To: design team
Subject: kick-off, water resistant steering servo

We need a standard-size, water resistant RC servo for a brand that sells 1/10 scale cars and spares online. Its customers drive through wet grass and puddles. They fit the servo themselves and set their own steering centre. Plan for 100,000 a year.

**Performance.** At 6 V it must stall at 6 kg cm (0.59 N m) and turn at 350 degrees a second unloaded. In normal steering it works at 0.2 N m. It runs from 4.8 to 6 V and turns at least 80 degrees each way. The cars have a servo saver in the linkage, but wheels do jam: the servo must survive a minute held against one.

**Fit.**
- The chassis plate has an opening of 41 x 20.5 mm and four screws on 49 x 10 mm, which need 4.6 mm holes.
- The output axis stands on the opening's long centre line, 10 mm from its middle.
- There is 28 mm of room below the plate's top face and 24 mm above it, horn included.
- Customers' own horns must fit: 25-tooth spline, 5.9 mm across, with an M3 screw.
- Our horn takes the link's M2.5 stud 16 to 21 mm from the axis.
- The lead reaches 250 mm and ends in the usual three-way plug at 2.54 mm pitch. The command is the usual pulse, centred at 1.5 ms.

**Mass.** 50 g at most, with horn and lead.

**Environment.** IP54, from freezing to 40 °C.

**Delivery.** It is posted singly in a light mailer and must survive a 1 m drop in it. Damaged outputs and missing small parts come back as returns.

We have presses, machining, moulding, gear cutting and an electronics line in house. Suppliers cover castings, forgings, powder metal, extrusions, springs, rubber, sheet metal, coatings, motors and standard hardware.

The designer's answer:

## What the servo has to bear

I put the link hole at 18.5 mm, in the middle of the allowed range. At stall the link then pulls 0.59 / 0.0185 = 32 N, 17.5 mm above the top of the output's lower bearing. The worst case is a jammed wheel: full torque, full side pull and full motor heat together. The servo saver takes the knocks.

The opening leaves room for a 40 x 20 mm body. Below, heights are from its floor; the mounting tabs' undersides are at 25.4 mm.

## Fitting a 227:1 train into 40 mm

A small brushed motor gives 3.25 mN m at stall and 13,300 rpm free. The torque needs a ratio near 227 at 80% efficiency, and the speed allows no more.

| Choice | Taken | Alternative, and why it loses |
|---|---|---|
| Meshes | Four | Three of 6.1:1: the last wheel needs 55 teeth, 33 mm at module 0.6, in a 20 mm body |
| Axes | Three in a row, at X -10, 0.8 and 9.8; gears share two pins | One more axis, 9 mm on: the motor's can would reach X 26.6, past the end wall at 20 |
| Gear over the motor | Bell-shaped, round a hood on the deck | A flat gear above the hood: 3.7 mm taller, which leaves 1.8 of the 5.5 mm of spare height |
| Gear material | Plastic, brass motor pinion | Steel: about 3 g of plastic becomes about 17 g, and 45 g becomes 59 |
| Middle of the case | Aluminium sleeve | Moulded wall: it conducts hundreds of times worse and keeps the heat beside the motor |
| Position sensor | On the output | Geared off it: 0.06 mm of backlash at 8.1 mm radius is 0.4 degrees of error |
| Horn | Packed loose | Fitted crosswise: its tip stands 12.9 mm outside the case, a lever on the teeth in the post |

The teeth are 9:51, 11:49, 9:27 and 9:27, which makes 227.2:1.

- Torque: 3.25 x 227 x 0.8 = 590 N mm.
- Speed: 13,300 / 227 = 58.6 rpm, or 351 degrees a second.

## Teeth and pins at stall

The last mesh carries 590 / 8.1 = 73 N. With a 4.5 mm face and module 0.6 that is 27 N/mm², and a form factor of about 3 makes it roughly 80 MPa at the root. I estimate up to 86 MPa with the notch. Moist PA6-GF30 breaks at 100 to 110 MPa, so when cool it serves for gear 3 and the output gear. Gears 1 and 2 reach an estimated 56 MPa in acetal, which yields near 65. These margins cover a cool stall and little more. The roots must be worked out again for 40 °C and repeated stalls before release, and the faces widened if they fail.

With the mesh's losses, the middle pin takes 77 N about 6 mm above its lower seat and 31 N near its top. Together with the teeth's radial push, that bends it with about 273 N mm; over 0.33 mm³ this is 830 MPa. A hardened 1.5 mm pin of 100Cr6, which yields above 1,500 MPa, bears it.

## Holding the output against the link

The output runs in a bronze bush at the top and on a hollow post of the gear deck below, 8.8 mm apart at their middles. Link and teeth together load the bush with up to 88 N, or 88 / (6.4 x 1.9) = 7 MPa. The surface slides at 20 mm/s at most. How the greased bush and the glass-filled journal wear isn't shown and must be tested.

The nylon journal has 0.1 mm of play. Swelling by 1% takes 0.064 mm of it and warming about 0.01.

A lug on the output gear meets two stops in the top case at 97 degrees each way. The controller stops at 90. The potentiometer's 200 degrees cover the 194 between stops.

## Keeping water out and letting heat out

- **Output:** a 1.2 mm O-ring in a gap of 0.93 mm, squeezed 22%.
- **Case joints:** silicone gaskets 1.14 mm high in 0.84 mm of room.
- **Sleeve ends:** elastic sealant in a 0.3 mm groove.
- **Screws:** a 0.6 mm O-ring in 0.47 mm under each flanged head.
- **Lead:** a nitrile grommet with 1.1 mm holes, glued to the 1.3 mm wires.

The case mouldings are PBT-GF30. A nylon spigot 37.4 mm long that swelled by 1% would grow 0.37 mm, and the sleeve leaves it only 0.2.

The motor's can is 1.05 mm from the sleeve's long walls. Heat-conducting adhesive fills this gap between the shells of the cradle. After 2 s of stall the controller drops to a third of the drive, so 4.9 W becomes 4.9 / 9 = 0.5 W.

## How each piece is made at 100,000 a year

| Piece | Material | Process | What it asks of the shape |
|---|---|---|---|
| Top case, gear deck, lower frame, bottom cover | PBT-GF30 | Injection moulding | Draft, thin walls, cored stops and post |
| Sleeve | Aluminium 6063-T6 | Extruded, sawn, faced, anodised | One section throughout |
| Output gear, gear 3, horn | PA6-GF30 | Injection moulding; output tapped M3 | Cored webs in the gears |
| Gears 1 and 2 | Acetal | Injection moulding | Gates sunk in pockets, clear of thrust faces |
| Pinion | Brass C360 | Turned and hobbed | Teeth right through |
| Bush | Sintered bronze | Pressed, sintered, sized | Plain ring |
| Gaskets; grommet | Silicone; nitrile | Compression moulding | Parting clear of the gaskets' sealing beads |
| Board | FR4, 0.8 mm | Etched and reflowed | Parts on one side |
| Label | PET | Die cut | Flat |

The motor, potentiometer, pins, screws, O-rings and plug are bought.

## Board and lead

The board lies flat under the motor, 0.5 mm clear of it, and the motor's rear boss reaches into a hole in it. Two motor tags and three potentiometer terminals solder straight into it, so the lead's ends are the only wires inside. Three 1.3 mm wires leave low in the end wall by the output. About 290 mm of lead hangs free, and it is wound round the case for the post.

## Building it and opening it again

1. Seal deck and frame into the sleeve. Screw in the potentiometer.
2. Press the pinion on the motor and glue the motor into its cradle.
3. Slide gear 1 sideways under the hood, then push in both pins.
4. Fit gear 2. Press the output gear onto the potentiometer's flats with an anvil behind, then add gear 3.
5. Fit shaft ring and bush in the top case, and close it over its gasket.
6. Turn over, lay the lower gasket, drop in the board with its lead and grommet, and solder five joints.
7. Close the cover with four 2 x 30 screws, which clamp all the layers.
8. Start the horn screw in the spline, so that only the horn travels loose. The mailer needs a closed bag for it, which isn't designed yet.

With the horn and the four screws off, the top case lifts off the gears. The motor is glued in and soldered to the board, so a dead one means a new servo.

## Check against the brief

| Target | Verdict |
|---|---|
| 0.59 N m stall at 6 V | 0.59 calculated, no margin; efficiency to be tested |
| 350 degrees/s unloaded | Missed with any real drag: 351 is from the motor's free speed; gear drag to be tested. Before release the motor needs a faster winding, which still makes 350 / 6 x 227.2 = 13,250 rpm against the drag of gears and shaft ring, and its stall torque, current and heat must be worked out again for the teeth and the board |
| 0.2 N m working | A third of stall; continuous heating to be tested |
| 4.8 to 6 V | Board laid out for it; to be tested. Stall falls to about 0.47 N m at 4.8 V |
| 80 degrees each way | Missed with pulses of 1 to 2 ms: the controller turns the output 120 degrees per ms, so 0.5 ms either side of centre gives only 60, 20 short; 90 takes 0.75 to 2.25 ms. Before release it must be set to 180 degrees per ms; the price is steering that answers the stick half as strongly again |
| A minute against a jammed wheel | To be tested |
| Opening, screws, axis | Met: 40 x 20 mm body, 4.6 mm holes on 49 x 10, axis at 10. The grommet makes the low end 41 mm long, so the servo goes in tipped, lead first |
| 28 mm below, 24 above | Met: 25.4 and 21.1 |
| Spline, M3 screw, plug | Screw and plug met. The spline has 25 teeth and is 5.9 mm across at its foot, but draft makes it 5.8 at the top; the fit of customers' horns is to be tested |
| Link at 16 to 21 mm, M2.5 | Met: 18.5, hole 2.6 |
| Lead 250 mm | Met: about 290 |
| Own steering centre | Met: the horn goes on in steps of 360 / 25 = 14.4 degrees, which leaves at most 7.2 to the transmitter's trim |
| 50 g | About 45, estimated; to be weighed |
| IP54; 0 to 40 °C; 1 m drop | To be tested |
| 100,000 a year | Moulds and processes chosen for it; not costed |

The model doesn't yet have the two changes needed before release: it still lacks the faster motor winding and the controller's 180 degrees per ms.

These weak spots stay open:

- The teeth have little reserve for a knock if a car's servo saver is stiff or missing. The buyer must say whether such cars count; if so, the teeth must be stronger.
- With the motor locked, the horn has about 2 degrees of play. The controller sees and corrects it, but it cannot remove it. I have to ask the buyer how much is allowed.
- The two module 0.3 meshes depend on moulded pin holes held to a position of 0.11 mm. Their backlash with the holes at the edges of that zone must be worked out.

design.py (build123d, millimetres) builds the pieces and their assembly, and ends with product, the parts list, where each made piece names the folder of its shop programs. Its other words: bodies: what moves as one, the first standing still; joins: how the copies of a body hold; joints: a tree, each at 0 in the pose drawn; stops: copies that meet at the end of a range; couples: gears, screws, belts and cables; cables: drawn only; order: each copy with the way it comes from, and how far; show: about six seconds of the product at work; beside: lies by the product; yearly: how many are made in a year; spec: the ratings, loads, sizes and flows of such a product; drives: what moves each axis; tools: tool points with their payload; tolerances: datums, sizes and fits that matter, by piece. Part 1 of 2:

FILE: design.py
"""Water resistant standard-size RC servo, 6 kg cm at 6 V, with its loose horn."""

from math import acos, atan2, cos, degrees, pi, radians, sin, tan

from build123d import *


# Case, and the heights of its five layers above the floor
CASE_L, CASE_W, CASE_R = 40, 20, 1
FRAME_Z, SLEEVE_Z, DECK_Z, TOP_Z, SHOULDER_Z = 5.3, 7.3, 21.3, 24, 33.3
DRAFT = 0.6
WALL = 1.3
FLOOR = 1.2
EDGE_R = 0.4
BLEND_R = 0.25
LEAD_IN, INSIDE_R = 0.3, 0.3
SLIP = 0.05  # on the diameter of a pilot
BORE_BAND, PILOT_BAND, SEAL_BAND, SEAT_ZONE = (-0.02, 0.045), (-0.03, 0.045), (-0.085, 0), 0.11  # tolerances of the gears' seats and the shaft ring's faces
PRESS_BAND = (-0.045, 0.045)  # tolerance of the bush's seat

# Axes, all upright on the centre line; teeth, pins and shaft ring run in silicone grease
OUTPUT_X = -10
TRAVEL = 90  # each way, the most that the controller allows; pulses of 1 to 2 ms use 60 of it
OVERTRAVEL = 7  # from there on to the hard stops

# Gear train: module, teeth of the pinion, teeth of the wheel, profile shift, pressure angle, backlash off the pinion and off the wheel (modules)
# At stall, with the bearings' play taken up and the whole load on one tooth, the roots bear up to 56 MPa in acetal and 86 in nylon, notch included.
MESH_1 = (0.3, 9, 51, 0.45, 20, 0, 0.24)  # motor to gear 1
MESH_2 = (0.3, 11, 49, 0.3, 25, 0.1, 0.14)  # gear 1 to gear 2
MESH_3 = (0.5, 9, 27, 0.3, 25, -0.05, 0.15)  # gear 2 to gear 3; the acetal pinion has the thicker teeth
MESH_4 = (0.6, 9, 27, 0.25, 25, 0.1, 0)  # gear 3 to the output
ADDENDUM, ROOT_FILLET_H = 0.95, 0.38  # modules
TIP_CLEARANCE = 0.09
MIDDLE_X = OUTPUT_X + MESH_4[0] * (MESH_4[1] + MESH_4[2]) / 2
MOTOR_X = MIDDLE_X + MESH_1[0] * (MESH_1[1] + MESH_1[2]) / 2
END_PLAY, WHEEL_GAP = 0.15, 0.45  # over the output gear and gear 2, which rest on the deck; between wheels that overlap
STACK_PLAY = 0.25  # the end play of gears 1 and 3, which are stacked on one pin
WHEEL_ROOM_D, OUTPUT_ROOM_D = 16, 17.6  # cleared for gear 1, gear 2 and the motor; for the output gear
PIN_D, PIN_TOP_Z, MIDDLE_PIN_L, END_PIN_L = 1.5, 34.8, 15, 10
PIN_HOLE, GEAR_BORE = 1.51, 1.55  # a push fit, each pin captive between two blind holes; a running fit
PIN_BOSS_D = 3.4
GEAR_1_Z, GEAR_1_FACE, GEAR_2_FACE, GEAR_3_FACE, OUTPUT_FACE = 21.55, 0.9, 2, 3, 4.5
GEAR_2_Z = GEAR_1_Z + GEAR_1_FACE + WHEEL_GAP
GEAR_3_Z = OUTPUT_Z = GEAR_2_Z + GEAR_2_FACE + WHEEL_GAP
BELL_TOP_Z = OUTPUT_Z + OUTPUT_FACE
TRAIN_TOP_Z = BELL_TOP_Z + WHEEL_GAP + GEAR_3_FACE
THRUST_Z = TRAIN_TOP_Z + END_PLAY
GEAR_3_WHEEL_Z = THRUST_Z - STACK_PLAY - GEAR_3_FACE
BELL_D, BELL_BORE, BELL_ROOF = 9.6, 7.5, 1.2
GATE_POCKET_D, GATE_POCKET_H = 1.9, 0.3  # under the wheels of gears 1 and 2; each takes the stub of a gate
GEAR_1_GATES = (3.1, 3, 0)  # radius, number and first angle
GEAR_2_GATES = (5.1, 3, 180 / MESH_3[1])  # each faces a gap of the pinion, so that the melt's fronts meet in its teeth
GEAR_3_HUB_D, GEAR_3_RIM_D, GEAR_3_WEB = 4.6, 9.2, 1.8
PINION_Z, PINION_H, PINION_BORE, PINION_LEAD_IN = 21.2, 2.3, 1.45, 0.1

# Output gear and its spline (25T standard servo spline, 5.9 across)
OUTPUT_WEB, OUTPUT_HUB_D, OUTPUT_HUB_Z, OUTPUT_RIM_D, COLLAR_D = 1.8, 7.8, 23.65, 11.4, 7
BUSH_PLAY, POST_PLAY = 0.1, 0.08  # on the diameter; the nylon journal has room to swell in the pressed bush
NECK_Z, NECK_LEAD_IN = 36.7, 0.5  # the neck for the shaft ring ends in a cone
SPLINE_TEETH, SPLINE_D, SPLINE_ROOT_D, SPLINE_TOP_Z, SPLINE_CHAMFER = 25, 5.9, 5.3, 41.9, 0.45
SPLINE_LAND = 0.16  # share of the pitch that is flat, at tip and root
LUG_W, LUG_R, LUG_H = 2.4, 6.8, 2.6
HORN_SCREW_D, HORN_SCREW_L, HORN_SCREW_Z, HORN_SCREW_TURN = 3, 8, 44.8, 30
HORN_THREAD_L, HORN_PILOT_D, HORN_PILOT_L = 7.6, 2.5, 9  # M3

# Top case
TAB_L, TAB_W, TAB_Z, TAB_T, TAB_R = 55.8, 19, 25.4, 3.6, 1
MOUNT_X, MOUNT_Y, MOUNT_D, MOUNT_SLOT, MOUTH_R = 49, 10, 4.6, 2.2, 0.4  # standard servo mounting pattern
TAB_RIB_L, TAB_RIB_W, TAB_RIB_H = 49.4, 1.7, 0.7
ROOF_W, ROOF_LEAN, EAVE_Z, EAVE_R, CROWN_Z = 17.9, 0.1, 35.1, 0.25, 35.7
ROOF_FRONT_X, ROOF_FRONT_H, ROOF_REAR_X = -19.45, 0.9, 11.4
GROOVE_X, GROOVE_PITCH, GROOVE_W, GROOVE_DEPTH = -14.8, 4.05, 2.1, 0.25
GROOVE_ENDS = (6.2, 6.5, 6.2, 6.2, 6.2)  # the second stops short of the output boss
PLINTH_Z, PLINTH_X, PLINTH_L, PLINTH_W = 35.85, 6.5, 18, 11.7
PLINTH_FOOT_L, PLINTH_FOOT_W = 21.2, 13.4
LABEL_L, LABEL_W, LABEL_R, LABEL_T, LABEL_MARGIN = 16.5, 9.7, 0.7, 0.1, 0.2
BOSS_D, BOSS_RIM_Z, BOSS_TOP_D, BOSS_Z, BOSS_BORE = 12.7, 35.9, 8.9, 37.8, 6.2
CEILING_Z, ATTIC_X0, ATTIC_X1, ATTIC_W, ATTIC_R = 34, -17.4, 8.6, 15.2, 4.7  # room under the roof
ALCOVE_X1, ALCOVE_W = 14.4, 9.6  # room under the label
STOP_T, STOP_WALL, STOP_Y, STOP_Z = 3, 1, 4.8, OUTPUT_Z + OUTPUT_FACE + WHEEL_GAP
BUSH_D, BUSH_BORE, BUSH_Z, BUSH_H, BUSH_SEAT_D, BUSH_BOSS_D = 9.5, 6.5, 33.65, 1.9, 9.4, 12
CRUSH_RIBS, CRUSH_RIB_W, CRUSH_RIB_H = 6, 0.5, 0.1  # they form the bush's seat and give as it is pressed in, so that the boss does not split
SHAFT_RING, GLAND_D, GLAND_H = (6, 1.2), 8.25, 1.5  # stays squeezed all round when the link pulls the journal aside

# Case screws and seals
SCREW_X, SCREW_Y, SCREW_D, SCREW_L = 35, 15, 2, 30
SCREW_HOLE, SCREW_PILOT, SCREW_PILOT_Z, SCREW_BOSS_D = 2.2, 1.6, 32.3, 3.8
SCREW_FLANGE = 4.5  # bears round the gland: 18 MPa at 120 N, tightened 0.06 N m past the torque that forms the thread
RECESS_W, RECESS_H = 4.9, 1.7
SCREW_RING, SCREW_GLAND_D, SCREW_GLAND_H = (2, 0.6), 3.4, 0.47
GASKET_W, GASKET_H, GASKET_INSET, GASKET_R = 0.55, 1.14, 0.95, 0.9
LAND, REBATE_H = 0.55, 0.42  # each side of a joint has half of the gasket's room
LIP_T, LIP_H, LIP_PLAY, LIP_GAP = 0.8, 1.8, 0.05, 5.1  # LIP_GAP: left free at each corner
RIM_W = WALL + LIP_PLAY + LIP_T
COVER_DRAFT, COVER_BEVEL = 2, 1.3

# Sleeve
SLEEVE_WALL = 1.2
SPIGOT_H, BOND_LINE = 1.2, 0.1
SEALANT_H = 0.3  # groove for a bead of elastic sealant, all round each end of the sleeve

# Gear deck
DECK_T = 1
POST_D, POST_BORE, POST_Z = 5, 3.2, 28  # lower journal of the output
DECK_RIB_W, DECK_RIB_H = 1, 0.8
TALL_LIP_X = -5.5  # ahead of this the lips stay under the output gear
HOOD_D, HOOD_ROOM_Z, HOOD_Z = 6.9, 23.8, 26.6  # bridges the motor pinion
HOOD_FLAT, HOOD_WINDOW = 1.5, 0.75  # from the motor axis toward gear 1
MOTOR_PAD_L, MOTOR_PAD_W, PEG_D, PEG_HOLE, PEG_Y, PEG_L = 13, 8, 1.5, 1.6, 5.2, 1
CRADLE_T, CRADLE_Z, CRADLE_GAP, CRADLE_DRAFT = 1.25, 12, 6, 1  # three shells round the motor's can
POT_SEAT_D, POT_RIB_L, POT_RIB_H, POT_PLAY = 7, 5, 2, 0.05

# Motor, potentiometer and board
MOTOR_D, MOTOR_L, MOTOR_Z, MOTOR_SHAFT_D = 15.5, 16.5, 20, 1.5
MOTOR_BOSS_D, MOTOR_BOSS_H = 5, 1  # at both ends
TAG_Y, TAG_W, TAG_T, TAG_HOLE, TAG_TIP_Z = 5.5, 1.1, 0.3, 1.3, 1.7
POT_W, POT_H, POT_Z, POT_COLLAR_D, POT_COLLAR_H = 10.5, 4.5, 19.5, 4.5, 0.8
POT_SHAFT_D, POT_FLATS, POT_SHAFT_Z = 3, 1.8, 31
KEY_GRIP, KEY_RELIEF = 0.04, 0.2  # the output gear is tight on the flats and clear of the round
POT_PITCH, POT_PIN_Y, POT_PIN_W, POT_PIN_HOLE = 2, 4.2, 0.8, 1
POT_SCREW_X, POT_SCREW_L, POT_SCREW_FLANGE = -2.8, 5, 5.6
POT_CLAMP_GAP, POT_PILOT_L = 0.15, 5.5  # the flange bears on the potentiometer before it reaches its boss
BOARD_T, BOARD_R, BOARD_GAP = 0.8, 0.6, 0.5  # BOARD_GAP: air between the board and the motor
BOARD_Z = MOTOR_Z - MOTOR_L - BOARD_GAP - BOARD_T
BOARD_X0, BOARD_X1, BOARD_W, BOARD_NOTCH_X, BOARD_TONGUE_W = -15, 16, 15.4, 13.7, 7.2
LEAD_PAD_X, LEAD_PITCH, LEAD_HOLE = -13.2, 2.1, 0.9
LEDGE_XS, LEDGE_T, LEDGE_Y = (-12, 1), 1.2, 6.8  # the board lies between feet of the frame and ledges of the cover
PROP_D, PROP_BORE = 4, 2  # behind the motor

# Lead, grommet and plug (three-way servo plug, 2.54 pitch)
WIRE_D = 1.3
LEAD_Z, NOTCH_W, NOTCH_Z, NOTCH_FLARE = 3.4, 6.6, 1.9, 9
GROMMET_W, GROMMET_OUT, GROMMET_IN, GROMMET_SQUEEZE = 8.4, 1, 0.8, 0.45
GROMMET_HOLE = 1.1  # seals a wire, which is glued in, so that the flanges take a pull on the lead
PLUG_L, PLUG_W, PLUG_T, PLUG_PITCH = 14.2, 7.9, 2.6, 2.54
PLUG_AT, PLUG_ROLL = (-38.6, 14.7, 13), 30
CONTACT_W, CONTACT_L, PLUG_NOSE = 1.6, 10, 1

# Horn
HORN_HUB_D, HORN_TIP_D, HORN_H, HORN_T, HORN_REACH = 11.8, 8.8, 7.1, 3.7, 18.5
HORN_RING_D, HORN_RING_H, HORN_CBORE_D, HORN_CBORE_DEPTH, HORN_HOLE = 9.8, 1, 6.2, 3.3, 3.2
LINK_HOLE, DIMPLE_X, DIMPLE_D, DIMPLE_DEPTH = 2.6, 12, 2.5, 0.5
HORN_BLEND_R, PIP_D, PIP_H = 1.2, 0.9, 0.2
SOCKET_DEPTH, SOCKET_GRIP = 3.5, 0.02  # tight on the spline, half of it on each flank
LINK_Z = SPLINE_TOP_Z - SOCKET_DEPTH + HORN_H
HORN_AT, HORN_YAW = (-15.4, -23.2), 1

SCREW_PLACES = [(i * SCREW_X / 2, j * SCREW_Y / 2) for i in (-1, 1) for j in (-1, 1)]
LEAD_PADS = [(LEAD_PAD_X, k * LEAD_PITCH) for k in (1, 0, -1)]  # minus, plus, signal
POT_PADS = [(OUTPUT_X + k * POT_PITCH, POT_PIN_Y) for k in (-1, 0, 1)]
MOTOR_TAGS = [(MOTOR_X, j * TAG_Y) for j in (1, -1)]
UP = (Align.CENTER, Align.CENTER, Align.MIN)
DOWN = (Align.CENTER, Align.CENTER, Align.MAX)


def level(z):
    return Plane.XY.offset(z)


def edges_at(part, z):
    """The edges of the part's level faces at this height."""
    return ShapeList(edge for face in part.faces().filter_by(Axis.Z) if abs(face.center().Z - z) < 0.001 for edge in face.edges())


def lean(height):
    """What the draft adds to a radius over this height."""
    return height * tan(radians(DRAFT))


def polar(r, angle):
    return r * cos(angle), r * sin(angle)


def tooth_outline(module, teeth, shift, pressure_angle, backlash):
    """Involute spur teeth with round roots; one tooth points along +X."""
    alpha = radians(pressure_angle)
    pitch_r = module * teeth / 2
    base_r = pitch_r * cos(alpha)
    tip_r = pitch_r + module * (ADDENDUM + shift)
    root_r = pitch_r - module * (ADDENDUM - shift) - TIP_CLEARANCE
    foot_r = max(root_r + ROOT_FILLET_H * module, base_r)
    base_half = (pi / 2 + 2 * shift * tan(alpha) - backlash) / teeth + tan(alpha) - alpha
    radii = [foot_r + (tip_r - foot_r) * share for share in (0, 0.15, 0.5, 1)]
    flank = [(r, base_half - tan(acos(base_r / r)) + acos(base_r / r)) for r in radii]
    step = 2 * pi / teeth
    with BuildSketch() as outline:
        with BuildLine():
            for k in range(teeth):
                rising = [polar(r, k * step - half) for r, half in flank]
                falling = [polar(r, k * step + half) for r, half in flank]
                Spline(*rising)
                ThreePointArc(rising[-1], polar(tip_r, k * step), falling[-1])
                Spline(*falling)
                ThreePointArc(falling[0], polar(root_r, (k + 0.5) * step), polar(foot_r, (k + 1) * step - flank[0][1]))
        make_face()
    return outline.sketch


def pinion_outline(mesh):
    module, teeth, _, shift, pressure_angle, backlash, _ = mesh
    return tooth_outline(module, teeth, shift, pressure_angle, backlash)


def wheel_outline(mesh):
    module, _, teeth, shift, pressure_angle, _, backlash = mesh
    return tooth_outline(module, teeth, -shift, pressure_angle, backlash)


def spline_outline():
    """The serration of the 25T servo spline."""
    step, land = 2 * pi / SPLINE_TEETH, SPLINE_LAND / 2
    corners = [(SPLINE_D, -land), (SPLINE_D, land), (SPLINE_ROOT_D, 0.5 - land), (SPLINE_ROOT_D, 0.5 + land)]
    with BuildSketch() as outline:
        Polygon(*[polar(d / 2, (k + share) * step) for k in range(SPLINE_TEETH) for d, share in corners], align=None)
    return outline.sketch


def case_outline(inset=0, radius=CASE_R):
    with BuildSketch() as outline:
        RectangleRounded(CASE_L - 2 * inset, CASE_W - 2 * inset, radius)
    return outline.sketch


def rebate_outline():
    return case_outline(LAND, GASKET_R + GASKET_INSET - LAND)


def room_outline(inset, boss_d=SCREW_BOSS_D):
    """The inside of a case layer, with a screw boss blended into each corner."""
    with BuildSketch() as outline:
        Rectangle(CASE_L - 2 * inset, CASE_W - 2 * inset)
        with Locations(*[(x * CASE_L / SCREW_X, y * CASE_W / SCREW_Y) for x, y in SCREW_PLACES]):
            RectangleRounded(CASE_L - SCREW_X + boss_d, CASE_W - SCREW_Y + boss_d, boss_d / 2, mode=Mode.SUBTRACT)
    return outline.sketch


def sealant_groove():
    """Lies over the inner half of the sleeve's end, and runs on round the screws in the corners."""
    with BuildSketch() as outline:
        add(rebate_outline())
        add(room_outline(SLEEVE_WALL + BOND_LINE), mode=Mode.SUBTRACT)
    return outline.sketch


def notch_section(width):
    """Across the grommet's notch, from its foot up. The flare leads the grommet in."""
    height = FRAME_Z - NOTCH_Z + GROMMET_SQUEEZE
    top = width / 2 + height * tan(radians(NOTCH_FLARE))
    with BuildSketch() as section:
        Polygon((-width / 2, 0), (width / 2, 0), (top, height), (-top, height), align=None)
    return section.sketch


def lips(inset, height):
    """Four locating lips that stand on z = 0, each with a lead-in; the corners stay free for the screws."""
    with BuildPart() as part:
        for plane, across, along in ((Plane.YZ, CASE_W, CASE_L), (Plane.XZ, CASE_L, CASE_W)):
            outer, inner = across / 2 - inset, across / 2 - RIM_W
            with BuildSketch(plane):
                Polygon((inner, 0), (outer, 0), (outer, height - LEAD_IN), (outer - LEAD_IN, height), (inner, height), align=None)
                mirror(about=Plane.YZ)
            extrude(amount=along / 2 - LIP_GAP, both=True)
    return part.part


def roof_section(sink=0):
    """Across the crowned roof; sink lowers its sides and its crown."""
    foot, eave = ROOF_W / 2 - sink, ROOF_W / 2 - ROOF_LEAN - sink
    with BuildSketch() as section:
        with BuildLine():
            Polyline((-eave, EAVE_Z - sink), (-foot, SHOULDER_Z), (foot, SHOULDER_Z), (eave, EAVE_Z - sink))
            ThreePointArc((eave, EAVE_Z - sink), (0, CROWN_Z - sink), (-eave, EAVE_Z - sink))
        make_face()
        fillet(section.vertices().group_by(Axis.Y)[-1], EAVE_R)
    return section.sketch


def roof():
    """The crowned roof with its sloping ends and five shallow grooves a side."""
    rise = PLINTH_Z - SHOULDER_Z
    front_rise = rise - ROOF_FRONT_H
    with BuildPart() as part:
        extrude(Plane.YZ * roof_section(), CASE_L / 2, both=True)
        with BuildSketch(Plane.XZ):
            Polygon((ROOF_FRONT_X, SHOULDER_Z), (ROOF_REAR_X, SHOULDER_Z), (ROOF_REAR_X - rise, PLINTH_Z),
                    (ROOF_FRONT_X + front_rise, PLINTH_Z), (ROOF_FRONT_X, SHOULDER_Z + ROOF_FRONT_H), align=None)
        extrude(amount=CASE_W, both=True, mode=Mode.INTERSECT)
        for k, end in enumerate(GROOVE_ENDS):
            with BuildSketch(Plane.YZ.offset(GROOVE_X + k * GROOVE_PITCH)):
                with Locations((0, SHOULDER_Z)):
                    Rectangle(CASE_W, rise, align=(Align.CENTER, Align.MIN))
                    Rectangle(2 * end, rise, align=(Align.CENTER, Align.MIN), mode=Mode.SUBTRACT)
                add(roof_section(GROOVE_DEPTH), mode=Mode.SUBTRACT)
            extrude(amount=GROOVE_W, mode=Mode.SUBTRACT)
    return part.part


def tabs():
    """Both mounting tabs as one plate, with their slotted holes and ribs."""
    with BuildPart() as part:
        with BuildSketch(level(TAB_Z)) as plate:
            RectangleRounded(TAB_L, TAB_W, TAB_R)
            with GridLocations(MOUNT_X, MOUNT_Y, 2, 2):
                Circle(MOUNT_D / 2, mode=Mode.SUBTRACT)
            with GridLocations(TAB_L, MOUNT_Y, 2, 2):
                Rectangle(TAB_L - MOUNT_X, MOUNT_SLOT, mode=Mode.SUBTRACT)
            fillet([v for v in plate.vertices() if abs(abs(abs(v.Y) - MOUNT_Y / 2) - MOUNT_SLOT / 2) < 0.01], MOUTH_R)
        extrude(amount=TAB_T)
        draft(part.faces() - part.faces().filter_by(Axis.Z), level(TAB_Z), DRAFT)
        fillet(part.edges().group_by(Axis.Z)[-1], EDGE_R / 2)
        with BuildSketch(level(TAB_Z + TAB_T)):
            SlotOverall(TAB_RIB_L, TAB_RIB_W)
        extrude(amount=TAB_RIB_H)
        fillet(part.edges().group_by(Axis.Z)[-1], EDGE_R / 2)
        fillet([edge for edge in edges_at(part, TAB_Z + TAB_T) if edge.bounding_box().max.X < TAB_RIB_L / 2 + BLEND_R
                and abs(edge.center().Y) < TAB_RIB_W and edge.center().X > -TAB_RIB_L / 2 - BLEND_R], BLEND_R)
        # Blends into the end walls
        wall_x = CASE_L / 2 - lean(TAB_Z + TAB_T + 2 * EDGE_R - TOP_Z)
        with BuildSketch(Plane.XZ), Locations((0, TAB_Z + TAB_T)):
            Rectangle(2 * (wall_x + EDGE_R), EDGE_R, align=(Align.CENTER, Align.MIN))
            with Locations((wall_x + EDGE_R, EDGE_R), (-wall_x - EDGE_R, EDGE_R)):
                Circle(EDGE_R, mode=Mode.SUBTRACT)
        extrude(amount=CASE_W / 2 - CASE_R, both=True)
    return part.part


def plinth():
    """Carries the label; its edges are rounded."""
    with BuildPart() as part:
        with BuildSketch(level(SHOULDER_Z)), Locations((PLINTH_X, 0)):
            Rectangle(PLINTH_FOOT_L, PLINTH_FOOT_W)
        with BuildSketch(level(PLINTH_Z)), Locations((PLINTH_X, 0)):
            Rectangle(PLINTH_L, PLINTH_W)
        loft(ruled=True)
        fillet(part.edges() - edges_at(part, SHOULDER_Z), BLEND_R)
    return part.part


def stop_outline(thickness, y0, y1, behind=0):
    """A strip of both travel stops, square to the face that the lug meets."""
    with BuildSketch() as outline:
        with Locations(Location((OUTPUT_X, 0, 0), (0, 0, -OVERTRAVEL))), Locations((LUG_W / 2 + behind, y0)):
            Rectangle(thickness, y1 - y0, align=(Align.MIN, Align.MIN))
        mirror(about=Plane.XZ)
    return outline.sketch


def make_top_case():
    under_shoulder, gland_z = SHOULDER_Z - FLOOR, BUSH_Z + BUSH_H
    with BuildPart() as part:
        extrude(level(TOP_Z) * case_outline(), SHOULDER_Z - TOP_Z, taper=DRAFT)
        fillet(part.edges().group_by(Axis.Z)[-1], EDGE_R)
        add(tabs())
        add(roof())
        # Plinth with the recess for the label
        add(plinth())
        with BuildSketch(level(PLINTH_Z)), Locations((PLINTH_X, 0)):
            RectangleRounded(LABEL_L + 2 * LABEL_MARGIN, LABEL_W + 2 * LABEL_MARGIN, LABEL_R + LABEL_MARGIN)
        extrude(amount=-LABEL_T, mode=Mode.SUBTRACT)
        # Conical output boss
        with BuildSketch(Plane.XZ.shift_origin((OUTPUT_X, 0, 0))) as cone:
            Polygon((0, CEILING_Z), (BOSS_D / 2, CEILING_Z), (BOSS_D / 2, BOSS_RIM_Z), (BOSS_TOP_D / 2, BOSS_Z), (0, BOSS_Z), align=None)
            fillet(cone.vertices().group_by(Axis.Y)[-1].sort_by(Axis.X)[-1], EDGE_R)
        revolve(axis=Axis((OUTPUT_X, 0, 0), (0, 0, 1)))
        # Gear room, with the rebate for the gasket
        extrude(level(TOP_Z) * rebate_outline(), REBATE_H, mode=Mode.SUBTRACT)
        extrude(level(TOP_Z + REBATE_H) * room_outline(WALL), under_shoulder - TOP_Z - REBATE_H, taper=DRAFT, mode=Mode.SUBTRACT)
        with BuildSketch(level(TOP_Z + REBATE_H)), Locations((OUTPUT_X, 0)):
            Circle(OUTPUT_ROOM_D / 2)
        extrude(amount=STOP_Z - TOP_Z - REBATE_H, taper=DRAFT, mode=Mode.SUBTRACT)
        with BuildSketch(level(under_shoulder)) as attic:
            with Locations((ATTIC_X0, 0)):
                Rectangle(ATTIC_X1 - ATTIC_X0, ATTIC_W, align=(Align.MIN, Align.CENTER))
            fillet(attic.vertices().group_by(Axis.X)[0], ATTIC_R)
            Rectangle(ALCOVE_X1, ALCOVE_W, align=(Align.MIN, Align.CENTER))
            fillet(attic.vertices().filter_by_position(Axis.X, 0, ALCOVE_X1), CASE_R)
        extrude(amount=CEILING_Z - under_shoulder, mode=Mode.SUBTRACT)
        fillet(edges_at(part, CEILING_Z), INSIDE_R)
        # Bosses for the bush and the gear pins, and the two cored travel stops
        with Locations((OUTPUT_X, 0, BUSH_Z)):
            Cylinder(BUSH_BOSS_D / 2, CEILING_Z - BUSH_Z, align=UP)
        with Locations((MIDDLE_X, 0, THRUST_Z), (MOTOR_X, 0, THRUST_Z)):
            Cylinder(PIN_BOSS_D / 2, CEILING_Z - THRUST_Z, align=UP)
        extrude(level(STOP_Z) * stop_outline(STOP_T, STOP_Y, (CASE_W - WALL) / 2), under_shoulder - STOP_Z)
        extrude(level(under_shoulder) * stop_outline(STOP_T, STOP_Y, (ATTIC_W + WALL) / 2), CEILING_Z - under_shoulder)
        for end_y, top_z in ((CASE_W / 2 - WALL, under_shoulder), (ATTIC_W / 2, CEILING_Z)):
            extrude(level(STOP_Z) * stop_outline(STOP_T - 2 * STOP_WALL, STOP_Y + STOP_WALL, end_y, STOP_WALL), top_z - STOP_Z, mode=Mode.SUBTRACT)
        # Seats of the bush and the shaft ring, and the bore above them, each with a lead-in
        for d, z0, z1 in ((BUSH_SEAT_D, BUSH_Z, gland_z), (GLAND_D, gland_z, gland_z + GLAND_H), (BOSS_BORE, gland_z + GLAND_H, BOSS_Z)):
            with Locations((OUTPUT_X, 0, z0)):
                Cylinder(d / 2, z1 - z0, align=UP, mode=Mode.SUBTRACT)
                Cone(d / 2 + LEAD_IN * 0.75, d / 2, LEAD_IN, align=UP, mode=Mode.SUBTRACT)
        # The bush's seat is relieved between its crush ribs
        with BuildSketch(level(BUSH_Z)), Locations((OUTPUT_X, 0)):
            Circle(BUSH_SEAT_D / 2 + CRUSH_RIB_H)
            with PolarLocations(BUSH_SEAT_D / 2, CRUSH_RIBS, start_angle=90):
                Rectangle(WALL, CRUSH_RIB_W, mode=Mode.SUBTRACT)
        extrude(amount=BUSH_H, mode=Mode.SUBTRACT)
        # Blind holes for the pins and the case screws
        with Locations((MIDDLE_X, 0, THRUST_Z), (MOTOR_X, 0, THRUST_Z)):
            Cylinder(PIN_HOLE / 2, PIN_TOP_Z + END_PLAY - THRUST_Z, align=UP, mode=Mode.SUBTRACT)
            Cone(PIN_HOLE / 2 + LEAD_IN / 2, PIN_HOLE / 2, LEAD_IN, align=UP, mode=Mode.SUBTRACT)
        with Locations(*[(x, y, TOP_Z + REBATE_H) for x, y in SCREW_PLACES]):
            Cylinder(SCREW_PILOT / 2, SCREW_PILOT_Z - TOP_Z - REBATE_H, align=UP, mode=Mode.SUBTRACT)
            Cone(SCREW_HOLE / 2, SCREW_PILOT / 2, 2 * LEAD_IN, align=UP, mode=Mode.SUBTRACT)
    return part.part


def motor_cradle():
    """Hangs from the deck over half of the can. In its side gaps, heat-conducting adhesive bridges the can to the sleeve."""
    bore, outside, spread = MOTOR_D / 2 + SLIP, MOTOR_D / 2 + SLIP + CRADLE_T, (DECK_Z - CRADLE_Z) * tan(radians(CRADLE_DRAFT))
    with BuildPart() as part:
        with BuildSketch(level(DECK_Z)), Locations((MOTOR_X, 0)):
            Circle(outside)
            Circle(bore, mode=Mode.SUBTRACT)
            Rectangle(CRADLE_GAP, CASE_W, mode=Mode.SUBTRACT)
            Rectangle(CASE_W, CRADLE_GAP, align=(Align.MIN, Align.CENTER), mode=Mode.SUBTRACT)
        extrude(amount=CRADLE_Z - DECK_Z, taper=CRADLE_DRAFT)
        with Locations((MOTOR_X, 0, CRADLE_Z)):
            Cone(bore + spread + LEAD_IN, bore + spread - LEAD_IN, 4 * LEAD_IN, align=UP, mode=Mode.SUBTRACT)
    return part.part


def make_gear_deck():
    floor_z, lip_z = DECK_Z + DECK_T, TOP_Z - REBATE_H
    pot_side = POT_W + 2 * POT_PLAY
    tall_lips = split(level(lip_z) * lips(WALL + LIP_PLAY, LIP_H), Plane.YZ.offset(TALL_LIP_X))
    with BuildPart() as part:
        # Tray, with the lips for the top case, and the spigots and the sealant's groove for the sleeve
        extrude(level(DECK_Z) * case_outline(), TOP_Z - DECK_Z)
        extrude(level(floor_z) * room_outline(RIM_W), TOP_Z - floor_z, mode=Mode.SUBTRACT)
        extrude(level(TOP_Z) * rebate_outline(), -REBATE_H, mode=Mode.SUBTRACT)
        add([level(lip_z) * lips(WALL + LIP_PLAY, OUTPUT_Z - WHEEL_GAP - lip_z), tall_lips])
        extrude(level(DECK_Z) * sealant_groove(), SEALANT_H, mode=Mode.SUBTRACT)
        add(Location((0, 0, DECK_Z), (180, 0, 0)) * lips(SLEEVE_WALL + BOND_LINE, SPIGOT_H))
        # Well for gear 1, and room for gear 2
        with BuildSketch(level(DECK_Z)), Locations((MIDDLE_X, 0)):
            Circle(WHEEL_ROOM_D / 2 + DECK_T)
            Rectangle(CASE_L, CASE_W - 2 * (SLEEVE_WALL + BOND_LINE + LEAD_IN), mode=Mode.INTERSECT)
        extrude(amount=-DECK_T)
        with Locations((MIDDLE_X, 0, DECK_Z), (MOTOR_X, 0, floor_z)):
            Cylinder(WHEEL_ROOM_D / 2, HOOD_Z - DECK_Z, align=UP, mode=Mode.SUBTRACT)
        # Post that carries the output gear, braced by a cross rib
        with Locations((OUTPUT_X, 0, floor_z)):
            Cone(POST_D / 2 + lean(POST_Z - floor_z), POST_D / 2, POST_Z - floor_z, align=UP)
            chamfer(part.edges().group_by(Axis.Z)[-1], LEAD_IN)
            Box(DECK_RIB_W, CASE_W - 2 * RIM_W, DECK_RIB_H, align=UP)
        # Thrust face of gear 1, and the hood over the motor pinion
        with Locations((MIDDLE_X, 0, DECK_Z)):
            Cylinder(PIN_BOSS_D / 2, GEAR_1_Z - DECK_Z, align=UP)
        with BuildSketch(level(floor_z)), Locations((MOTOR_X, 0)):
            Circle(HOOD_D / 2)
            with Locations((-HOOD_FLAT, 0)):
                Rectangle(HOOD_D, HOOD_D, align=(Align.MAX, Align.CENTER), mode=Mode.SUBTRACT)
        extrude(amount=HOOD_Z - floor_z, taper=DRAFT)
        # Underside: the motor's pad, pegs and cradle, and the boss of the middle pin
        with BuildSketch(level(DECK_Z)), Locations((MOTOR_X, 0)):
            SlotOverall(MOTOR_PAD_L, MOTOR_PAD_W, rotation=90)
        extrude(amount=MOTOR_Z - DECK_Z)
        with Locations((MOTOR_X, PEG_Y, MOTOR_Z), (MOTOR_X, -PEG_Y, MOTOR_Z)):
            Cylinder(PEG_D / 2, PEG_L, align=DOWN)
        chamfer(part.edges().group_by(Axis.Z)[0], LEAD_IN)
        with BuildSketch(level(DECK_Z)):
            with Locations((MIDDLE_X, 0)):
                Circle(PIN_BOSS_D / 2)
            with Locations((MOTOR_X, 0)):
                Circle((MOTOR_D + CRADLE_T) / 2, mode=Mode.SUBTRACT)
        extrude(amount=PIN_TOP_Z - MIDDLE_PIN_L - DECK_T - DECK_Z)
        add(motor_cradle())
        # Seat of the potentiometer, three ribs against turning, and its screw boss
        with BuildSketch(level(DECK_Z)), Locations((OUTPUT_X, 0)):
            Circle(POT_SEAT_D / 2)
            Rectangle(pot_side + DECK_RIB_W, DECK_RIB_W)
            Rectangle(DECK_RIB_W, pot_side + DECK_RIB_W)
        extrude(amount=POT_Z - DECK_Z)
        with BuildSketch(level(DECK_Z)), Locations((OUTPUT_X, 0)):
            with PolarLocations((pot_side + DECK_RIB_W) / 2, 3, start_angle=90, angular_range=270):
                Rectangle(DECK_RIB_W, POT_RIB_L)
        extrude(amount=POT_Z - POT_RIB_H - DECK_Z, taper=DRAFT)
        with BuildSketch(level(DECK_Z)), Locations((POT_SCREW_X, 0)):
            Circle(SCREW_BOSS_D / 2)
        extrude(amount=POT_Z - POT_H - DECK_Z + POT_CLAMP_GAP, taper=DRAFT)
        # Rooms and holes
        extrude(level(MOTOR_Z) * pinion_room(), HOOD_ROOM_Z - MOTOR_Z, mode=Mode.SUBTRACT)
        with Locations((OUTPUT_X, 0, POT_Z)):
            Cylinder((POT_COLLAR_D + POT_PLAY) / 2, POT_COLLAR_H + POT_PLAY, align=UP, mode=Mode.SUBTRACT)
            Cone(POST_BORE / 2 + lean(POST_Z - POT_Z), POST_BORE / 2, POST_Z - POT_Z, align=UP, mode=Mode.SUBTRACT)
        for x, top, length in ((MIDDLE_X, GEAR_1_Z, MIDDLE_PIN_L), (MOTOR_X, HOOD_Z, END_PIN_L)):
            with Locations((x, 0, top)):
                Cylinder(PIN_HOLE / 2, top - PIN_TOP_Z + length, align=DOWN, mode=Mode.SUBTRACT)
                Cone(PIN_HOLE / 2, PIN_HOLE / 2 + LEAD_IN / 3, LEAD_IN, align=DOWN, mode=Mode.SUBTRACT)
        with Locations((POT_SCREW_X, 0, POT_Z - POT_H)):
            Cylinder(SCREW_PILOT / 2, POT_PILOT_L, align=UP, mode=Mode.SUBTRACT)
        with Locations(*[(x, y, DECK_Z) for x, y in SCREW_PLACES]):
            Cylinder(SCREW_HOLE / 2, TOP_Z - DECK_Z, align=UP, mode=Mode.SUBTRACT)
    return part.part


def pinion_room():
    """The pilot for the motor's boss, which runs on up into the hood, with the window through which gear 1 reaches the pinion."""
    with BuildSketch() as outline, Locations((MOTOR_X, 0)):
        Circle((MOTOR_BOSS_D + SLIP) / 2)
        with Locations((-HOOD_FLAT - SLIP, 0)):
            Rectangle(HOOD_FLAT + SLIP - HOOD_WINDOW, HOOD_D, align=(Align.MIN, Align.CENTER))
    return outline.sketch


def make_sleeve():
    with BuildPart() as part:
        with BuildSketch():
            add(case_outline())
            Rectangle(CASE_L - 2 * SLEEVE_WALL, CASE_W - 2 * SLEEVE_WALL, mode=Mode.SUBTRACT)
        extrude(amount=DECK_Z - SLEEVE_Z)
    return part.part


def make_lower_frame():
    with BuildPart() as part:
        with BuildSketch(level(FRAME_Z)):
            add(case_outline())
            add(room_outline(RIM_W), mode=Mode.SUBTRACT)
            with Locations(*SCREW_PLACES):
                Circle(SCREW_HOLE / 2, mode=Mode.SUBTRACT)
        extrude(amount=SLEEVE_Z - FRAME_Z)
        extrude(level(SLEEVE_Z) * sealant_groove(), -SEALANT_H, mode=Mode.SUBTRACT)
        add(level(SLEEVE_Z) * lips(SLEEVE_WALL + BOND_LINE, SPIGOT_H))
        extrude(level(FRAME_Z) * rebate_outline(), REBATE_H, mode=Mode.SUBTRACT)
        add(Location((0, 0, FRAME_Z + REBATE_H), (180, 0, 0)) * lips(WALL + LIP_PLAY, LIP_H))
        with Locations((MOTOR_X, 0, 0)):
            Cylinder(WHEEL_ROOM_D / 2, MOTOR_Z, align=UP, mode=Mode.SUBTRACT)
        # The front lip is cut back over the grommet
        with Locations((-CASE_L / 2, 0, FRAME_Z - REBATE_H)):
            Box(2 * RIM_W, CASE_W - 2 * LIP_GAP, LIP_H, align=DOWN, mode=Mode.SUBTRACT)
        # Feet that hold the board off the motor
        with BuildSketch(level(SLEEVE_Z - SEALANT_H)):
            with Locations(*[(x, LEDGE_Y) for x in LEDGE_XS]):
                Rectangle(LEDGE_T, CASE_W / 2 - WALL - LIP_PLAY - LEAD_IN - LEDGE_Y, align=(Align.CENTER, Align.MIN))
            mirror(about=Plane.XZ)
        extrude(amount=SLEEVE_Z - SEALANT_H - BOARD_Z - BOARD_T, dir=(0, 0, -1), taper=DRAFT)
    return part.part


def make_bottom_cover():
    rebate_z, step_z = FRAME_Z - REBATE_H, RECESS_H + FLOOR
    corners = [(x * CASE_L / SCREW_X, y * CASE_W / SCREW_Y) for x, y in SCREW_PLACES]
    recess_r = RECESS_W - (CASE_L - SCREW_X) / 2
    foot = COVER_BEVEL + FRAME_Z * tan(radians(COVER_DRAFT))
    with BuildPart() as part:
        extrude(level(FRAME_Z) * case_outline(), -FRAME_Z, taper=COVER_DRAFT)
        # Bevel all round the underside
        with BuildSketch():
            Rectangle(CASE_L - 2 * foot, CASE_W - 2 * foot)
        extrude(amount=FRAME_Z, taper=-45, mode=Mode.INTERSECT)
        # Corner recesses for the screw heads
        with BuildSketch(), Locations(*corners):
            RectangleRounded(2 * RECESS_W, 2 * RECESS_W, recess_r)
        extrude(amount=RECESS_H, mode=Mode.SUBTRACT)
        # Room for the board, and the rebate for the gasket
        extrude(level(rebate_z) * rebate_outline(), REBATE_H, mode=Mode.SUBTRACT)
        extrude(level(step_z) * room_outline(WALL), rebate_z - step_z, mode=Mode.SUBTRACT)
        extrude(level(step_z) * room_outline(WALL + LAND, 2 * (recess_r + DECK_T)), FLOOR - step_z, mode=Mode.SUBTRACT)
        fillet(edges_at(part, FLOOR), INSIDE_R)
        # Ledges that shut the board in against the frame's feet, and a prop behind the motor
        with BuildSketch(level(FLOOR)):
            with Locations(*[(x, LEDGE_Y) for x in LEDGE_XS]):
                Rectangle(LEDGE_T, CASE_W / 2 - WALL - LAND - LEDGE_Y, align=(Align.CENTER, Align.MIN))
            mirror(about=Plane.XZ)
        extrude(amount=BOARD_Z - SLIP - FLOOR)
        with BuildSketch(level(FLOOR)), Locations((MOTOR_X, 0)):
            Circle(PROP_D / 2)
            Circle(PROP_BORE / 2, mode=Mode.SUBTRACT)
        extrude(amount=MOTOR_Z - MOTOR_L - MOTOR_BOSS_H - END_PLAY - FLOOR)
        # Notch for the grommet, and room for its inner flange
        end_wall = Plane.YZ.shift_origin((0, 0, NOTCH_Z)).offset(-CASE_L / 2)
        extrude(end_wall * notch_section(NOTCH_W), RIM_W, mode=Mode.SUBTRACT)
        extrude(end_wall.offset(WALL) * notch_section(GROMMET_W), GROMMET_IN, mode=Mode.SUBTRACT)
        # Screw holes, each with a gland for its O-ring
        with Locations(*[(x, y, RECESS_H) for x, y in SCREW_PLACES]):
            Cylinder(SCREW_HOLE / 2, rebate_z - RECESS_H, align=UP, mode=Mode.SUBTRACT)
            Cylinder(SCREW_GLAND_D / 2, SCREW_GLAND_H, align=UP, mode=Mode.SUBTRACT)
    return part.part


def make_gear_1():
    height = GEAR_3_Z - GEAR_1_Z
    with BuildPart() as part:
        extrude(wheel_outline(MESH_1), GEAR_1_FACE)
        extrude(level(GEAR_1_FACE) * pinion_outline(MESH_2), height - GEAR_1_FACE)
        with PolarLocations(*GEAR_1_GATES):
            Cone(GATE_POCKET_D / 2, GATE_POCKET_D / 2 - GATE_POCKET_H, GATE_POCKET_H, align=UP, mode=Mode.SUBTRACT)
        Cylinder(GEAR_BORE / 2, height, align=UP, mode=Mode.SUBTRACT)
    return part.part


def make_gear_2():
    hub_z, bell_h, height = HOOD_Z - GEAR_2_Z, BELL_TOP_Z - GEAR_2_Z, TRAIN_TOP_Z - GEAR_2_Z
    roof_z = bell_h - BELL_ROOF
    with BuildPart() as part:
        extrude(wheel_outline(MESH_2), GEAR_2_FACE)
        with PolarLocations(*GEAR_2_GATES):
            Cone(GATE_POCKET_D / 2, GATE_POCKET_D / 2 - GATE_POCKET_H, GATE_POCKET_H, align=UP, mode=Mode.SUBTRACT)
        # Bell over the deck's hood, with the hub inside and the pinion on top
        with BuildSketch(level(GEAR_2_FACE)):
            Circle(BELL_D / 2)
        extrude(amount=bell_h - GEAR_2_FACE, taper=DRAFT)
        with BuildSketch():
            Circle(BELL_BORE / 2)
        extrude(amount=roof_z, taper=DRAFT, mode=Mode.SUBTRACT)
        with Locations((0, 0, hub_z)):
            Cylinder(PIN_BOSS_D / 2, roof_z - hub_z, align=UP)
        fillet(edges_at(part, roof_z), INSIDE_R)
        extrude(level(bell_h) * pinion_outline(MESH_3), height - bell_h)
        with Locations((0, 0, hub_z)):
            Cone(GEAR_BORE / 2 + LEAD_IN / 3, GEAR_BORE / 2, LEAD_IN, align=UP, mode=Mode.SUBTRACT)
        Cylinder(GEAR_BORE / 2, height, align=UP, mode=Mode.SUBTRACT)
    return part.part


def make_gear_3():
    wheel_z = GEAR_3_WHEEL_Z - GEAR_3_Z
    with BuildPart() as part:
        extrude(pinion_outline(MESH_4), wheel_z)
        extrude(level(wheel_z) * wheel_outline(MESH_3), GEAR_3_FACE)
        with BuildSketch(level(wheel_z + GEAR_3_WEB)):
            Circle(GEAR_3_RIM_D / 2)
            Circle(GEAR_3_HUB_D / 2, mode=Mode.SUBTRACT)
        extrude(amount=GEAR_3_FACE - GEAR_3_WEB, mode=Mode.SUBTRACT)
        fillet(edges_at(part, wheel_z + GEAR_3_WEB), INSIDE_R)
        Cylinder(GEAR_BORE / 2, wheel_z + GEAR_3_FACE, align=UP, mode=Mode.SUBTRACT)
        Cone(GEAR_BORE / 2 + LEAD_IN / 3, GEAR_BORE / 2, LEAD_IN, align=UP, mode=Mode.SUBTRACT)
    return part.part


def make_output_gear(tapped=True):
    hub_z, post_z, collar_z, gland_z, neck_z, spline_z, top_z = (
        z - OUTPUT_Z for z in (OUTPUT_HUB_Z, POST_Z, BUSH_Z - END_PLAY, BUSH_Z + BUSH_H, NECK_Z, BOSS_Z, SPLINE_TOP_Z))
    web_z, journal_r, socket_r = OUTPUT_FACE - OUTPUT_WEB, (BUSH_BORE - BUSH_PLAY) / 2, (POST_D + POST_PLAY) / 2
    with BuildPart() as spline:
        extrude(level(spline_z) * spline_outline(), top_z - spline_z, taper=DRAFT)
        with Locations((0, 0, top_z)):
            Cone(SPLINE_D / 2 - SPLINE_CHAMFER + top_z, SPLINE_D / 2 - SPLINE_CHAMFER, top_z, align=DOWN, mode=Mode.INTERSECT)
    with BuildPart() as part:
        # Wheel, cored from below round its long hub, with the stop lug on top
        extrude(wheel_outline(MESH_4), OUTPUT_FACE)
        Cylinder(OUTPUT_RIM_D / 2, web_z, align=UP, mode=Mode.SUBTRACT)
        with Locations((0, 0, hub_z)):
            Cone(OUTPUT_HUB_D / 2 - lean(web_z - hub_z), OUTPUT_HUB_D / 2, web_z - hub_z, align=UP)
        fillet(edges_at(part, web_z), INSIDE_R)
        with Locations((0, 0, OUTPUT_FACE)):
            Box(LUG_R, LUG_W, LUG_H, align=(Align.MAX, Align.CENTER, Align.MIN))
        # Collar, journal in the bush, and the polished neck, whose cone opens the shaft ring
        with BuildSketch(Plane.XZ):
            Polygon((0, OUTPUT_FACE), (COLLAR_D / 2 + lean(collar_z - OUTPUT_FACE), OUTPUT_FACE), (COLLAR_D / 2, collar_z),
                    (journal_r, collar_z), (journal_r, gland_z), (journal_r - lean(neck_z - gland_z), neck_z),
                    (SPLINE_D / 2 + lean(spline_z - neck_z), neck_z + NECK_LEAD_IN), (SPLINE_D / 2 + lean(NECK_LEAD_IN), spline_z), (0, spline_z), align=None)
        revolve(axis=Axis.Z)
        add(spline.part)
        # Socket on the deck's post, with the same draft, and the slot that grips the potentiometer's flats
        mouth_r = socket_r + lean(post_z - hub_z)
        with Locations((0, 0, hub_z)):
            Cone(mouth_r, socket_r, post_z - hub_z, align=UP, mode=Mode.SUBTRACT)
            Cone(mouth_r + LEAD_IN / 2, mouth_r - LEAD_IN / 2, 2 * LEAD_IN, align=UP, mode=Mode.SUBTRACT)
        slot_d, slot_flats = POT_SHAFT_D + KEY_RELIEF, POT_FLATS - KEY_GRIP
        extrude(level(post_z) * key_outline(slot_d, slot_flats), POT_SHAFT_Z - POST_Z + LEAD_IN, mode=Mode.SUBTRACT)
        extrude(level(post_z) * key_outline(slot_d + LEAD_IN, slot_flats + LEAD_IN), 2 * LEAD_IN, taper=30, mode=Mode.SUBTRACT)
        # M3 thread for the horn screw
        with Locations((0, 0, top_z)):
            Cone(HORN_PILOT_D / 2 - lean(HORN_PILOT_L), HORN_PILOT_D / 2, HORN_PILOT_L, align=DOWN, mode=Mode.SUBTRACT)
            if tapped:
                Cylinder(HORN_SCREW_D / 2, HORN_THREAD_L, align=DOWN, mode=Mode.SUBTRACT)
    return part.part


def key_outline(d, flats):
    """A round with two flats."""
    with BuildSketch() as outline:
        Circle(d / 2)
        Rectangle(2 * d, flats, mode=Mode.INTERSECT)
    return outline.sketch


def make_pinion():
    with BuildPart() as part:
        extrude(pinion_outline(MESH_1), PINION_H)
        Cylinder(PINION_BORE / 2, PINION_H, align=UP, mode=Mode.SUBTRACT)
        Cone(PINION_BORE / 2 + PINION_LEAD_IN, PINION_BORE / 2, PINION_LEAD_IN, align=UP, mode=Mode.SUBTRACT)
    return part.part


def make_bush():
    with BuildPart() as part:
        with BuildSketch():
            Circle(BUSH_D / 2)
            Circle(BUSH_BORE / 2, mode=Mode.SUBTRACT)
        extrude(amount=BUSH_H)
    return part.part


def make_gasket():
    with BuildPart() as part:
        with BuildSketch(Plane.YZ), Locations((CASE_W / 2 - GASKET_INSET, 0)):
            SlotOverall(GASKET_H, GASKET_W, rotation=90)
        sweep(path=case_outline(GASKET_INSET, GASKET_R).wire())
    return part.part

def make_grommet():
    """Its origin is on the outer face of the end wall, at the foot of the notch."""
    height = FRAME_Z - NOTCH_Z
    with BuildPart() as part:
        for x, length, width in ((-GROMMET_OUT, GROMMET_OUT, GROMMET_W), (0, WALL, NOTCH_W + 2 * GROMMET_SQUEEZE), (WALL, GROMMET_IN, GROMMET_W)):
            extrude(Plane.YZ.offset(x) * notch_section(width), length)
        # The cover's rebate runs on across it
        with Locations((LAND, 0, height - REBATE_H)):
            Box(GROMMET_W, CASE_W, height, align=(Align.MIN, Align.CENTER, Align.MIN), mode=Mode.SUBTRACT)
        extrude(Plane.YZ * lead_section(), GROMMET_W, both=True, mode=Mode.SUBTRACT)
    return part.part


def lead_section():
    """The holes for the lead's three wires, which are parted where they pass the grommet."""
    with BuildSketch() as outline, Locations((0, LEAD_Z - NOTCH_Z)), GridLocations(LEAD_PITCH, 0, 3, 1):
        Circle(GROMMET_HOLE / 2)
    return outline.sketch


def make_label():
    with BuildPart() as part:
        with BuildSketch():
            RectangleRounded(LABEL_L, LABEL_W, LABEL_R)
        extrude(amount=LABEL_T)
    return part.part


def make_horn():
    top_z = HORN_H + HORN_RING_H
    hub_r, tip_r = HORN_HUB_D / 2, HORN_TIP_D / 2
    tangent = acos((hub_r - tip_r) / HORN_REACH)
    (hub_x, hub_y), (tip_x, tip_y) = polar(hub_r, tangent), polar(tip_r, tangent)
    socket = offset(spline_outline(), -lean(SPLINE_TOP_Z - SOCKET_DEPTH - BOSS_Z) - SOCKET_GRIP / 2, kind=Kind.INTERSECTION)
    with BuildPart() as part:
        with BuildSketch(level(HORN_H)):
            with BuildLine():
                ThreePointArc((hub_x, hub_y), (-hub_r, 0), (hub_x, -hub_y))
                Line((hub_x, -hub_y), (HORN_REACH + tip_x, -tip_y))
                ThreePointArc((HORN_REACH + tip_x, -tip_y), (HORN_REACH + tip_r, 0), (HORN_REACH + tip_x, tip_y))
                Line((HORN_REACH + tip_x, tip_y), (hub_x, hub_y))
            make_face()
        extrude(amount=-HORN_H, taper=DRAFT)
        # The room under the arm, which blends into the hub
        with BuildSketch(Plane.XZ) as under_arm:
            with Locations((hub_r, 0)):
                Rectangle(2 * HORN_REACH, HORN_H - HORN_T, align=(Align.MIN, Align.MIN))
            fillet(under_arm.vertices().group_by(Axis.Y)[-1].sort_by(Axis.X)[0], HORN_BLEND_R)
        revolve(axis=Axis.Z, mode=Mode.SUBTRACT)
        with Locations((0, 0, HORN_H)):
            Cylinder(HORN_RING_D / 2, HORN_RING_H, align=UP)
        fillet(part.edges().group_by(Axis.Z)[-1], EDGE_R)
        # Socket for the 25T servo spline, and the seat of the screw
        extrude(socket, SOCKET_DEPTH, taper=DRAFT, mode=Mode.SUBTRACT)
        Cone(SPLINE_D / 2 + LEAD_IN, SPLINE_ROOT_D / 2 - LEAD_IN, (SPLINE_D - SPLINE_ROOT_D) / 2 + 2 * LEAD_IN, align=UP, mode=Mode.SUBTRACT)
        with BuildSketch(level(top_z)):
            Circle(HORN_CBORE_D / 2)
        extrude(amount=-HORN_CBORE_DEPTH, taper=DRAFT, mode=Mode.SUBTRACT)
        fillet(edges_at(part, top_z - HORN_CBORE_DEPTH), INSIDE_R)
        Cylinder(HORN_HOLE / 2, top_z, align=UP, mode=Mode.SUBTRACT)
        with Locations((HORN_REACH, 0, HORN_H)):
            Cylinder(LINK_HOLE / 2, HORN_T, align=DOWN, mode=Mode.SUBTRACT)
        with Locations((DIMPLE_X, 0, HORN_H)):
            Cone(DIMPLE_D / 2 - DIMPLE_DEPTH, DIMPLE_D / 2, DIMPLE_DEPTH, align=DOWN, mode=Mode.SUBTRACT)
        with Locations((DIMPLE_X, 0, HORN_H - DIMPLE_DEPTH)):
            Cone(PIP_D / 2, PIP_D / 2 - PIP_H, PIP_H, align=UP)
    return part.part


def board_outline():
    with BuildSketch() as outline:
        Rectangle(2 * BOARD_NOTCH_X, BOARD_W)
        with Locations((BOARD_X0, 0)):
            Rectangle(BOARD_X1 - BOARD_X0, BOARD_TONGUE_W, align=(Align.MIN, Align.CENTER))
        fillet(outline.vertices(), BOARD_R)
    return outline.sketch


def make_board():
    with BuildPart() as part:
        with BuildSketch():
            add(board_outline())
            for places, d in ((LEAD_PADS, LEAD_HOLE), (POT_PADS, POT_PIN_HOLE), (MOTOR_TAGS, TAG_HOLE), ([(MOTOR_X, 0)], MOTOR_BOSS_D + 2 * LEAD_IN)):
                with Locations(*places):
                    Circle(d / 2, mode=Mode.SUBTRACT)
        extrude(amount=BOARD_T)
    return part.part


def make_motor():
    """Its origin is the middle of its front face."""
    with BuildPart() as part:
        Cylinder(MOTOR_D / 2, MOTOR_L, align=DOWN)
        fillet(part.edges().group_by(Axis.Z)[-1], CASE_R / 2)
        with Locations((0, 0, MOTOR_BOSS_H)):
            Cylinder(MOTOR_BOSS_D / 2, MOTOR_L + 2 * MOTOR_BOSS_H, align=DOWN)
            Cylinder((MOTOR_SHAFT_D + SLIP) / 2, MOTOR_L + MOTOR_BOSS_H, align=DOWN, mode=Mode.SUBTRACT)
        with GridLocations(0, 2 * PEG_Y, 1, 2):
            Cylinder(PEG_HOLE / 2, 2 * PEG_L, align=DOWN, mode=Mode.SUBTRACT)
        with Locations((0, TAG_Y, -MOTOR_L), (0, -TAG_Y, -MOTOR_L)):
            Box(TAG_W, TAG_T, MOTOR_Z - MOTOR_L - TAG_TIP_Z, align=DOWN)
    return part.part


def make_motor_shaft():
    with BuildPart() as part, Locations((0, 0, END_PLAY - MOTOR_L)):  # the knurl under the pinion is drawn plain
        Cylinder(MOTOR_SHAFT_D / 2, PINION_Z + PINION_H - MOTOR_Z + MOTOR_L - END_PLAY, align=UP)
    return part.part


def make_potentiometer():
    """Its origin is the middle of the face that bears on the deck."""
    with BuildPart() as part:
        with BuildSketch():
            RectangleRounded(POT_W, POT_W, CASE_R)
        extrude(amount=-POT_H)
        Cylinder(POT_COLLAR_D / 2, POT_COLLAR_H, align=UP)
        with Locations((0, 0, POT_COLLAR_H)):
            Cylinder((POT_SHAFT_D + SLIP) / 2, POT_H, align=DOWN, mode=Mode.SUBTRACT)
        with Locations((0, POT_PIN_Y, -POT_H)), GridLocations(POT_PITCH, 0, 3, 1):
            Box(POT_PIN_W, TAG_T, POT_Z - POT_H - TAG_TIP_Z, align=DOWN)
    return part.part


def make_potentiometer_shaft():
    foot_z, flats_z = POT_COLLAR_H - POT_H + END_PLAY, POST_Z - POT_Z - LEAD_IN
    with BuildPart() as part:
        with Locations((0, 0, foot_z)):
            Cylinder(POT_SHAFT_D / 2, flats_z - foot_z, align=UP)
        extrude(level(flats_z) * key_outline(POT_SHAFT_D, POT_FLATS), POT_SHAFT_Z - POT_Z - flats_z)
        chamfer(part.edges().group_by(Axis.Z)[-1], LEAD_IN)
    return part.part


def make_plug():
    """Its mouth is at the origin; the wires come in from +X."""
    along = (Align.MIN, Align.CENTER, Align.CENTER)
    with BuildPart() as part:
        Box(PLUG_L, PLUG_T, PLUG_W, align=along)
        # Two bevels key it in the receiver
        chamfer(part.edges().filter_by(Axis.X).group_by(Axis.Y)[-1], EDGE_R)
        with Locations(*[(0, 0, k * PLUG_PITCH) for k in (-1, 0, 1)]):
            Box(PLUG_L, CONTACT_W / 2, CONTACT_W / 2, align=along, mode=Mode.SUBTRACT)
            with Locations((PLUG_NOSE, 0, 0)):
                Box(PLUG_L, CONTACT_W, CONTACT_W, align=along, mode=Mode.SUBTRACT)
            with Locations((PLUG_L / 3, -PLUG_T / 2, 0)):
                Box(PLUG_L / 6, PLUG_T / 2, CONTACT_W, align=along, mode=Mode.SUBTRACT)
    return part.part


def make_plug_contact():
    along = (Align.MIN, Align.CENTER, Align.CENTER)
    with BuildPart() as part:
        Box(CONTACT_L, CONTACT_W, CONTACT_W, align=along)
        Box(CONTACT_L * 0.6, CONTACT_W / 2, CONTACT_W / 2, align=along, mode=Mode.SUBTRACT)
    return part.part


def pan_screw(d, length, head_d, head_h, point, flange_d=0):
    """A cross-recessed pan head screw; its origin is under the head."""
    rim, brow = (head_d / 2, head_h * 0.35), (head_d * 0.4, head_h * 0.76)
    with BuildPart() as part:
        with BuildSketch(Plane.XZ) as section:
            with BuildLine():
                Polyline((0, head_h), (0, -length), (d / 2 - point * 0.45, -length), (d / 2, point - length), (d / 2, 0), (head_d / 2, 0), rim)
                TangentArc(rim, brow, tangent=(0, 1))
                TangentArc((0, head_h), brow, tangent=(1, 0))
            make_face()
            fillet(section.vertices().group_by(Axis.X)[-1].sort_by(Axis.Y)[0], d / 8)
        revolve(axis=Axis.Z)
        if flange_d:
            Cylinder(flange_d / 2, head_h * 0.3, align=UP)
        for plane in (Plane.XZ, Plane.YZ):
            with BuildSketch(plane):
                Polygon((-head_d * 0.34, head_h), (-d * 0.2, head_h * 0.25), (d * 0.2, head_h * 0.25), (head_d * 0.34, head_h), align=None)
            extrude(amount=d * 0.15, both=True, mode=Mode.SUBTRACT)
        with Locations((0, 0, head_h)):
            Cone(d * 0.18, d * 0.38, head_h * 0.75, align=DOWN, mode=Mode.SUBTRACT)
    return part.part


def make_horn_screw():
    return pan_screw(HORN_SCREW_D, HORN_SCREW_L, 5.6, 2.4, 0.4)  # ISO 7045


def make_case_screw():
    return pan_screw(SCREW_D, SCREW_L, 3.5, 1.6, 1.6, SCREW_FLANGE)


def make_potentiometer_screw():
    return pan_screw(SCREW_D, POT_SCREW_L, 3.5, 1.6, 0.5, POT_SCREW_FLANGE)


def gear_pin(length):
    with BuildPart() as part:
        Cylinder(PIN_D / 2, length, align=UP)
        chamfer(part.edges().filter_by(GeomType.CIRCLE), PIN_D / 10)
    return part.part


def make_middle_pin():
    return gear_pin(MIDDLE_PIN_L)


def make_end_pin():
    return gear_pin(END_PIN_L)


def o_ring(bore, cord):
    with BuildPart() as part:
        Torus((bore + cord) / 2, cord / 2)
    return part.part


def make_shaft_ring():
    return o_ring(*SHAFT_RING)


def make_screw_ring():
    return o_ring(*SCREW_RING)


HORN_TILT = degrees(atan2(HORN_H - HORN_T, HORN_REACH + (HORN_TIP_D - HORN_HUB_D) / 2))
HORN_PLACE = Pos(*HORN_AT, (HORN_HUB_D / 2 - lean(HORN_H)) * sin(radians(HORN_TILT))) * Rot(Z=HORN_YAW) * Rot(Y=HORN_TILT)
PLUG_PLACE = Location(PLUG_AT, (PLUG_ROLL, 0, 0))
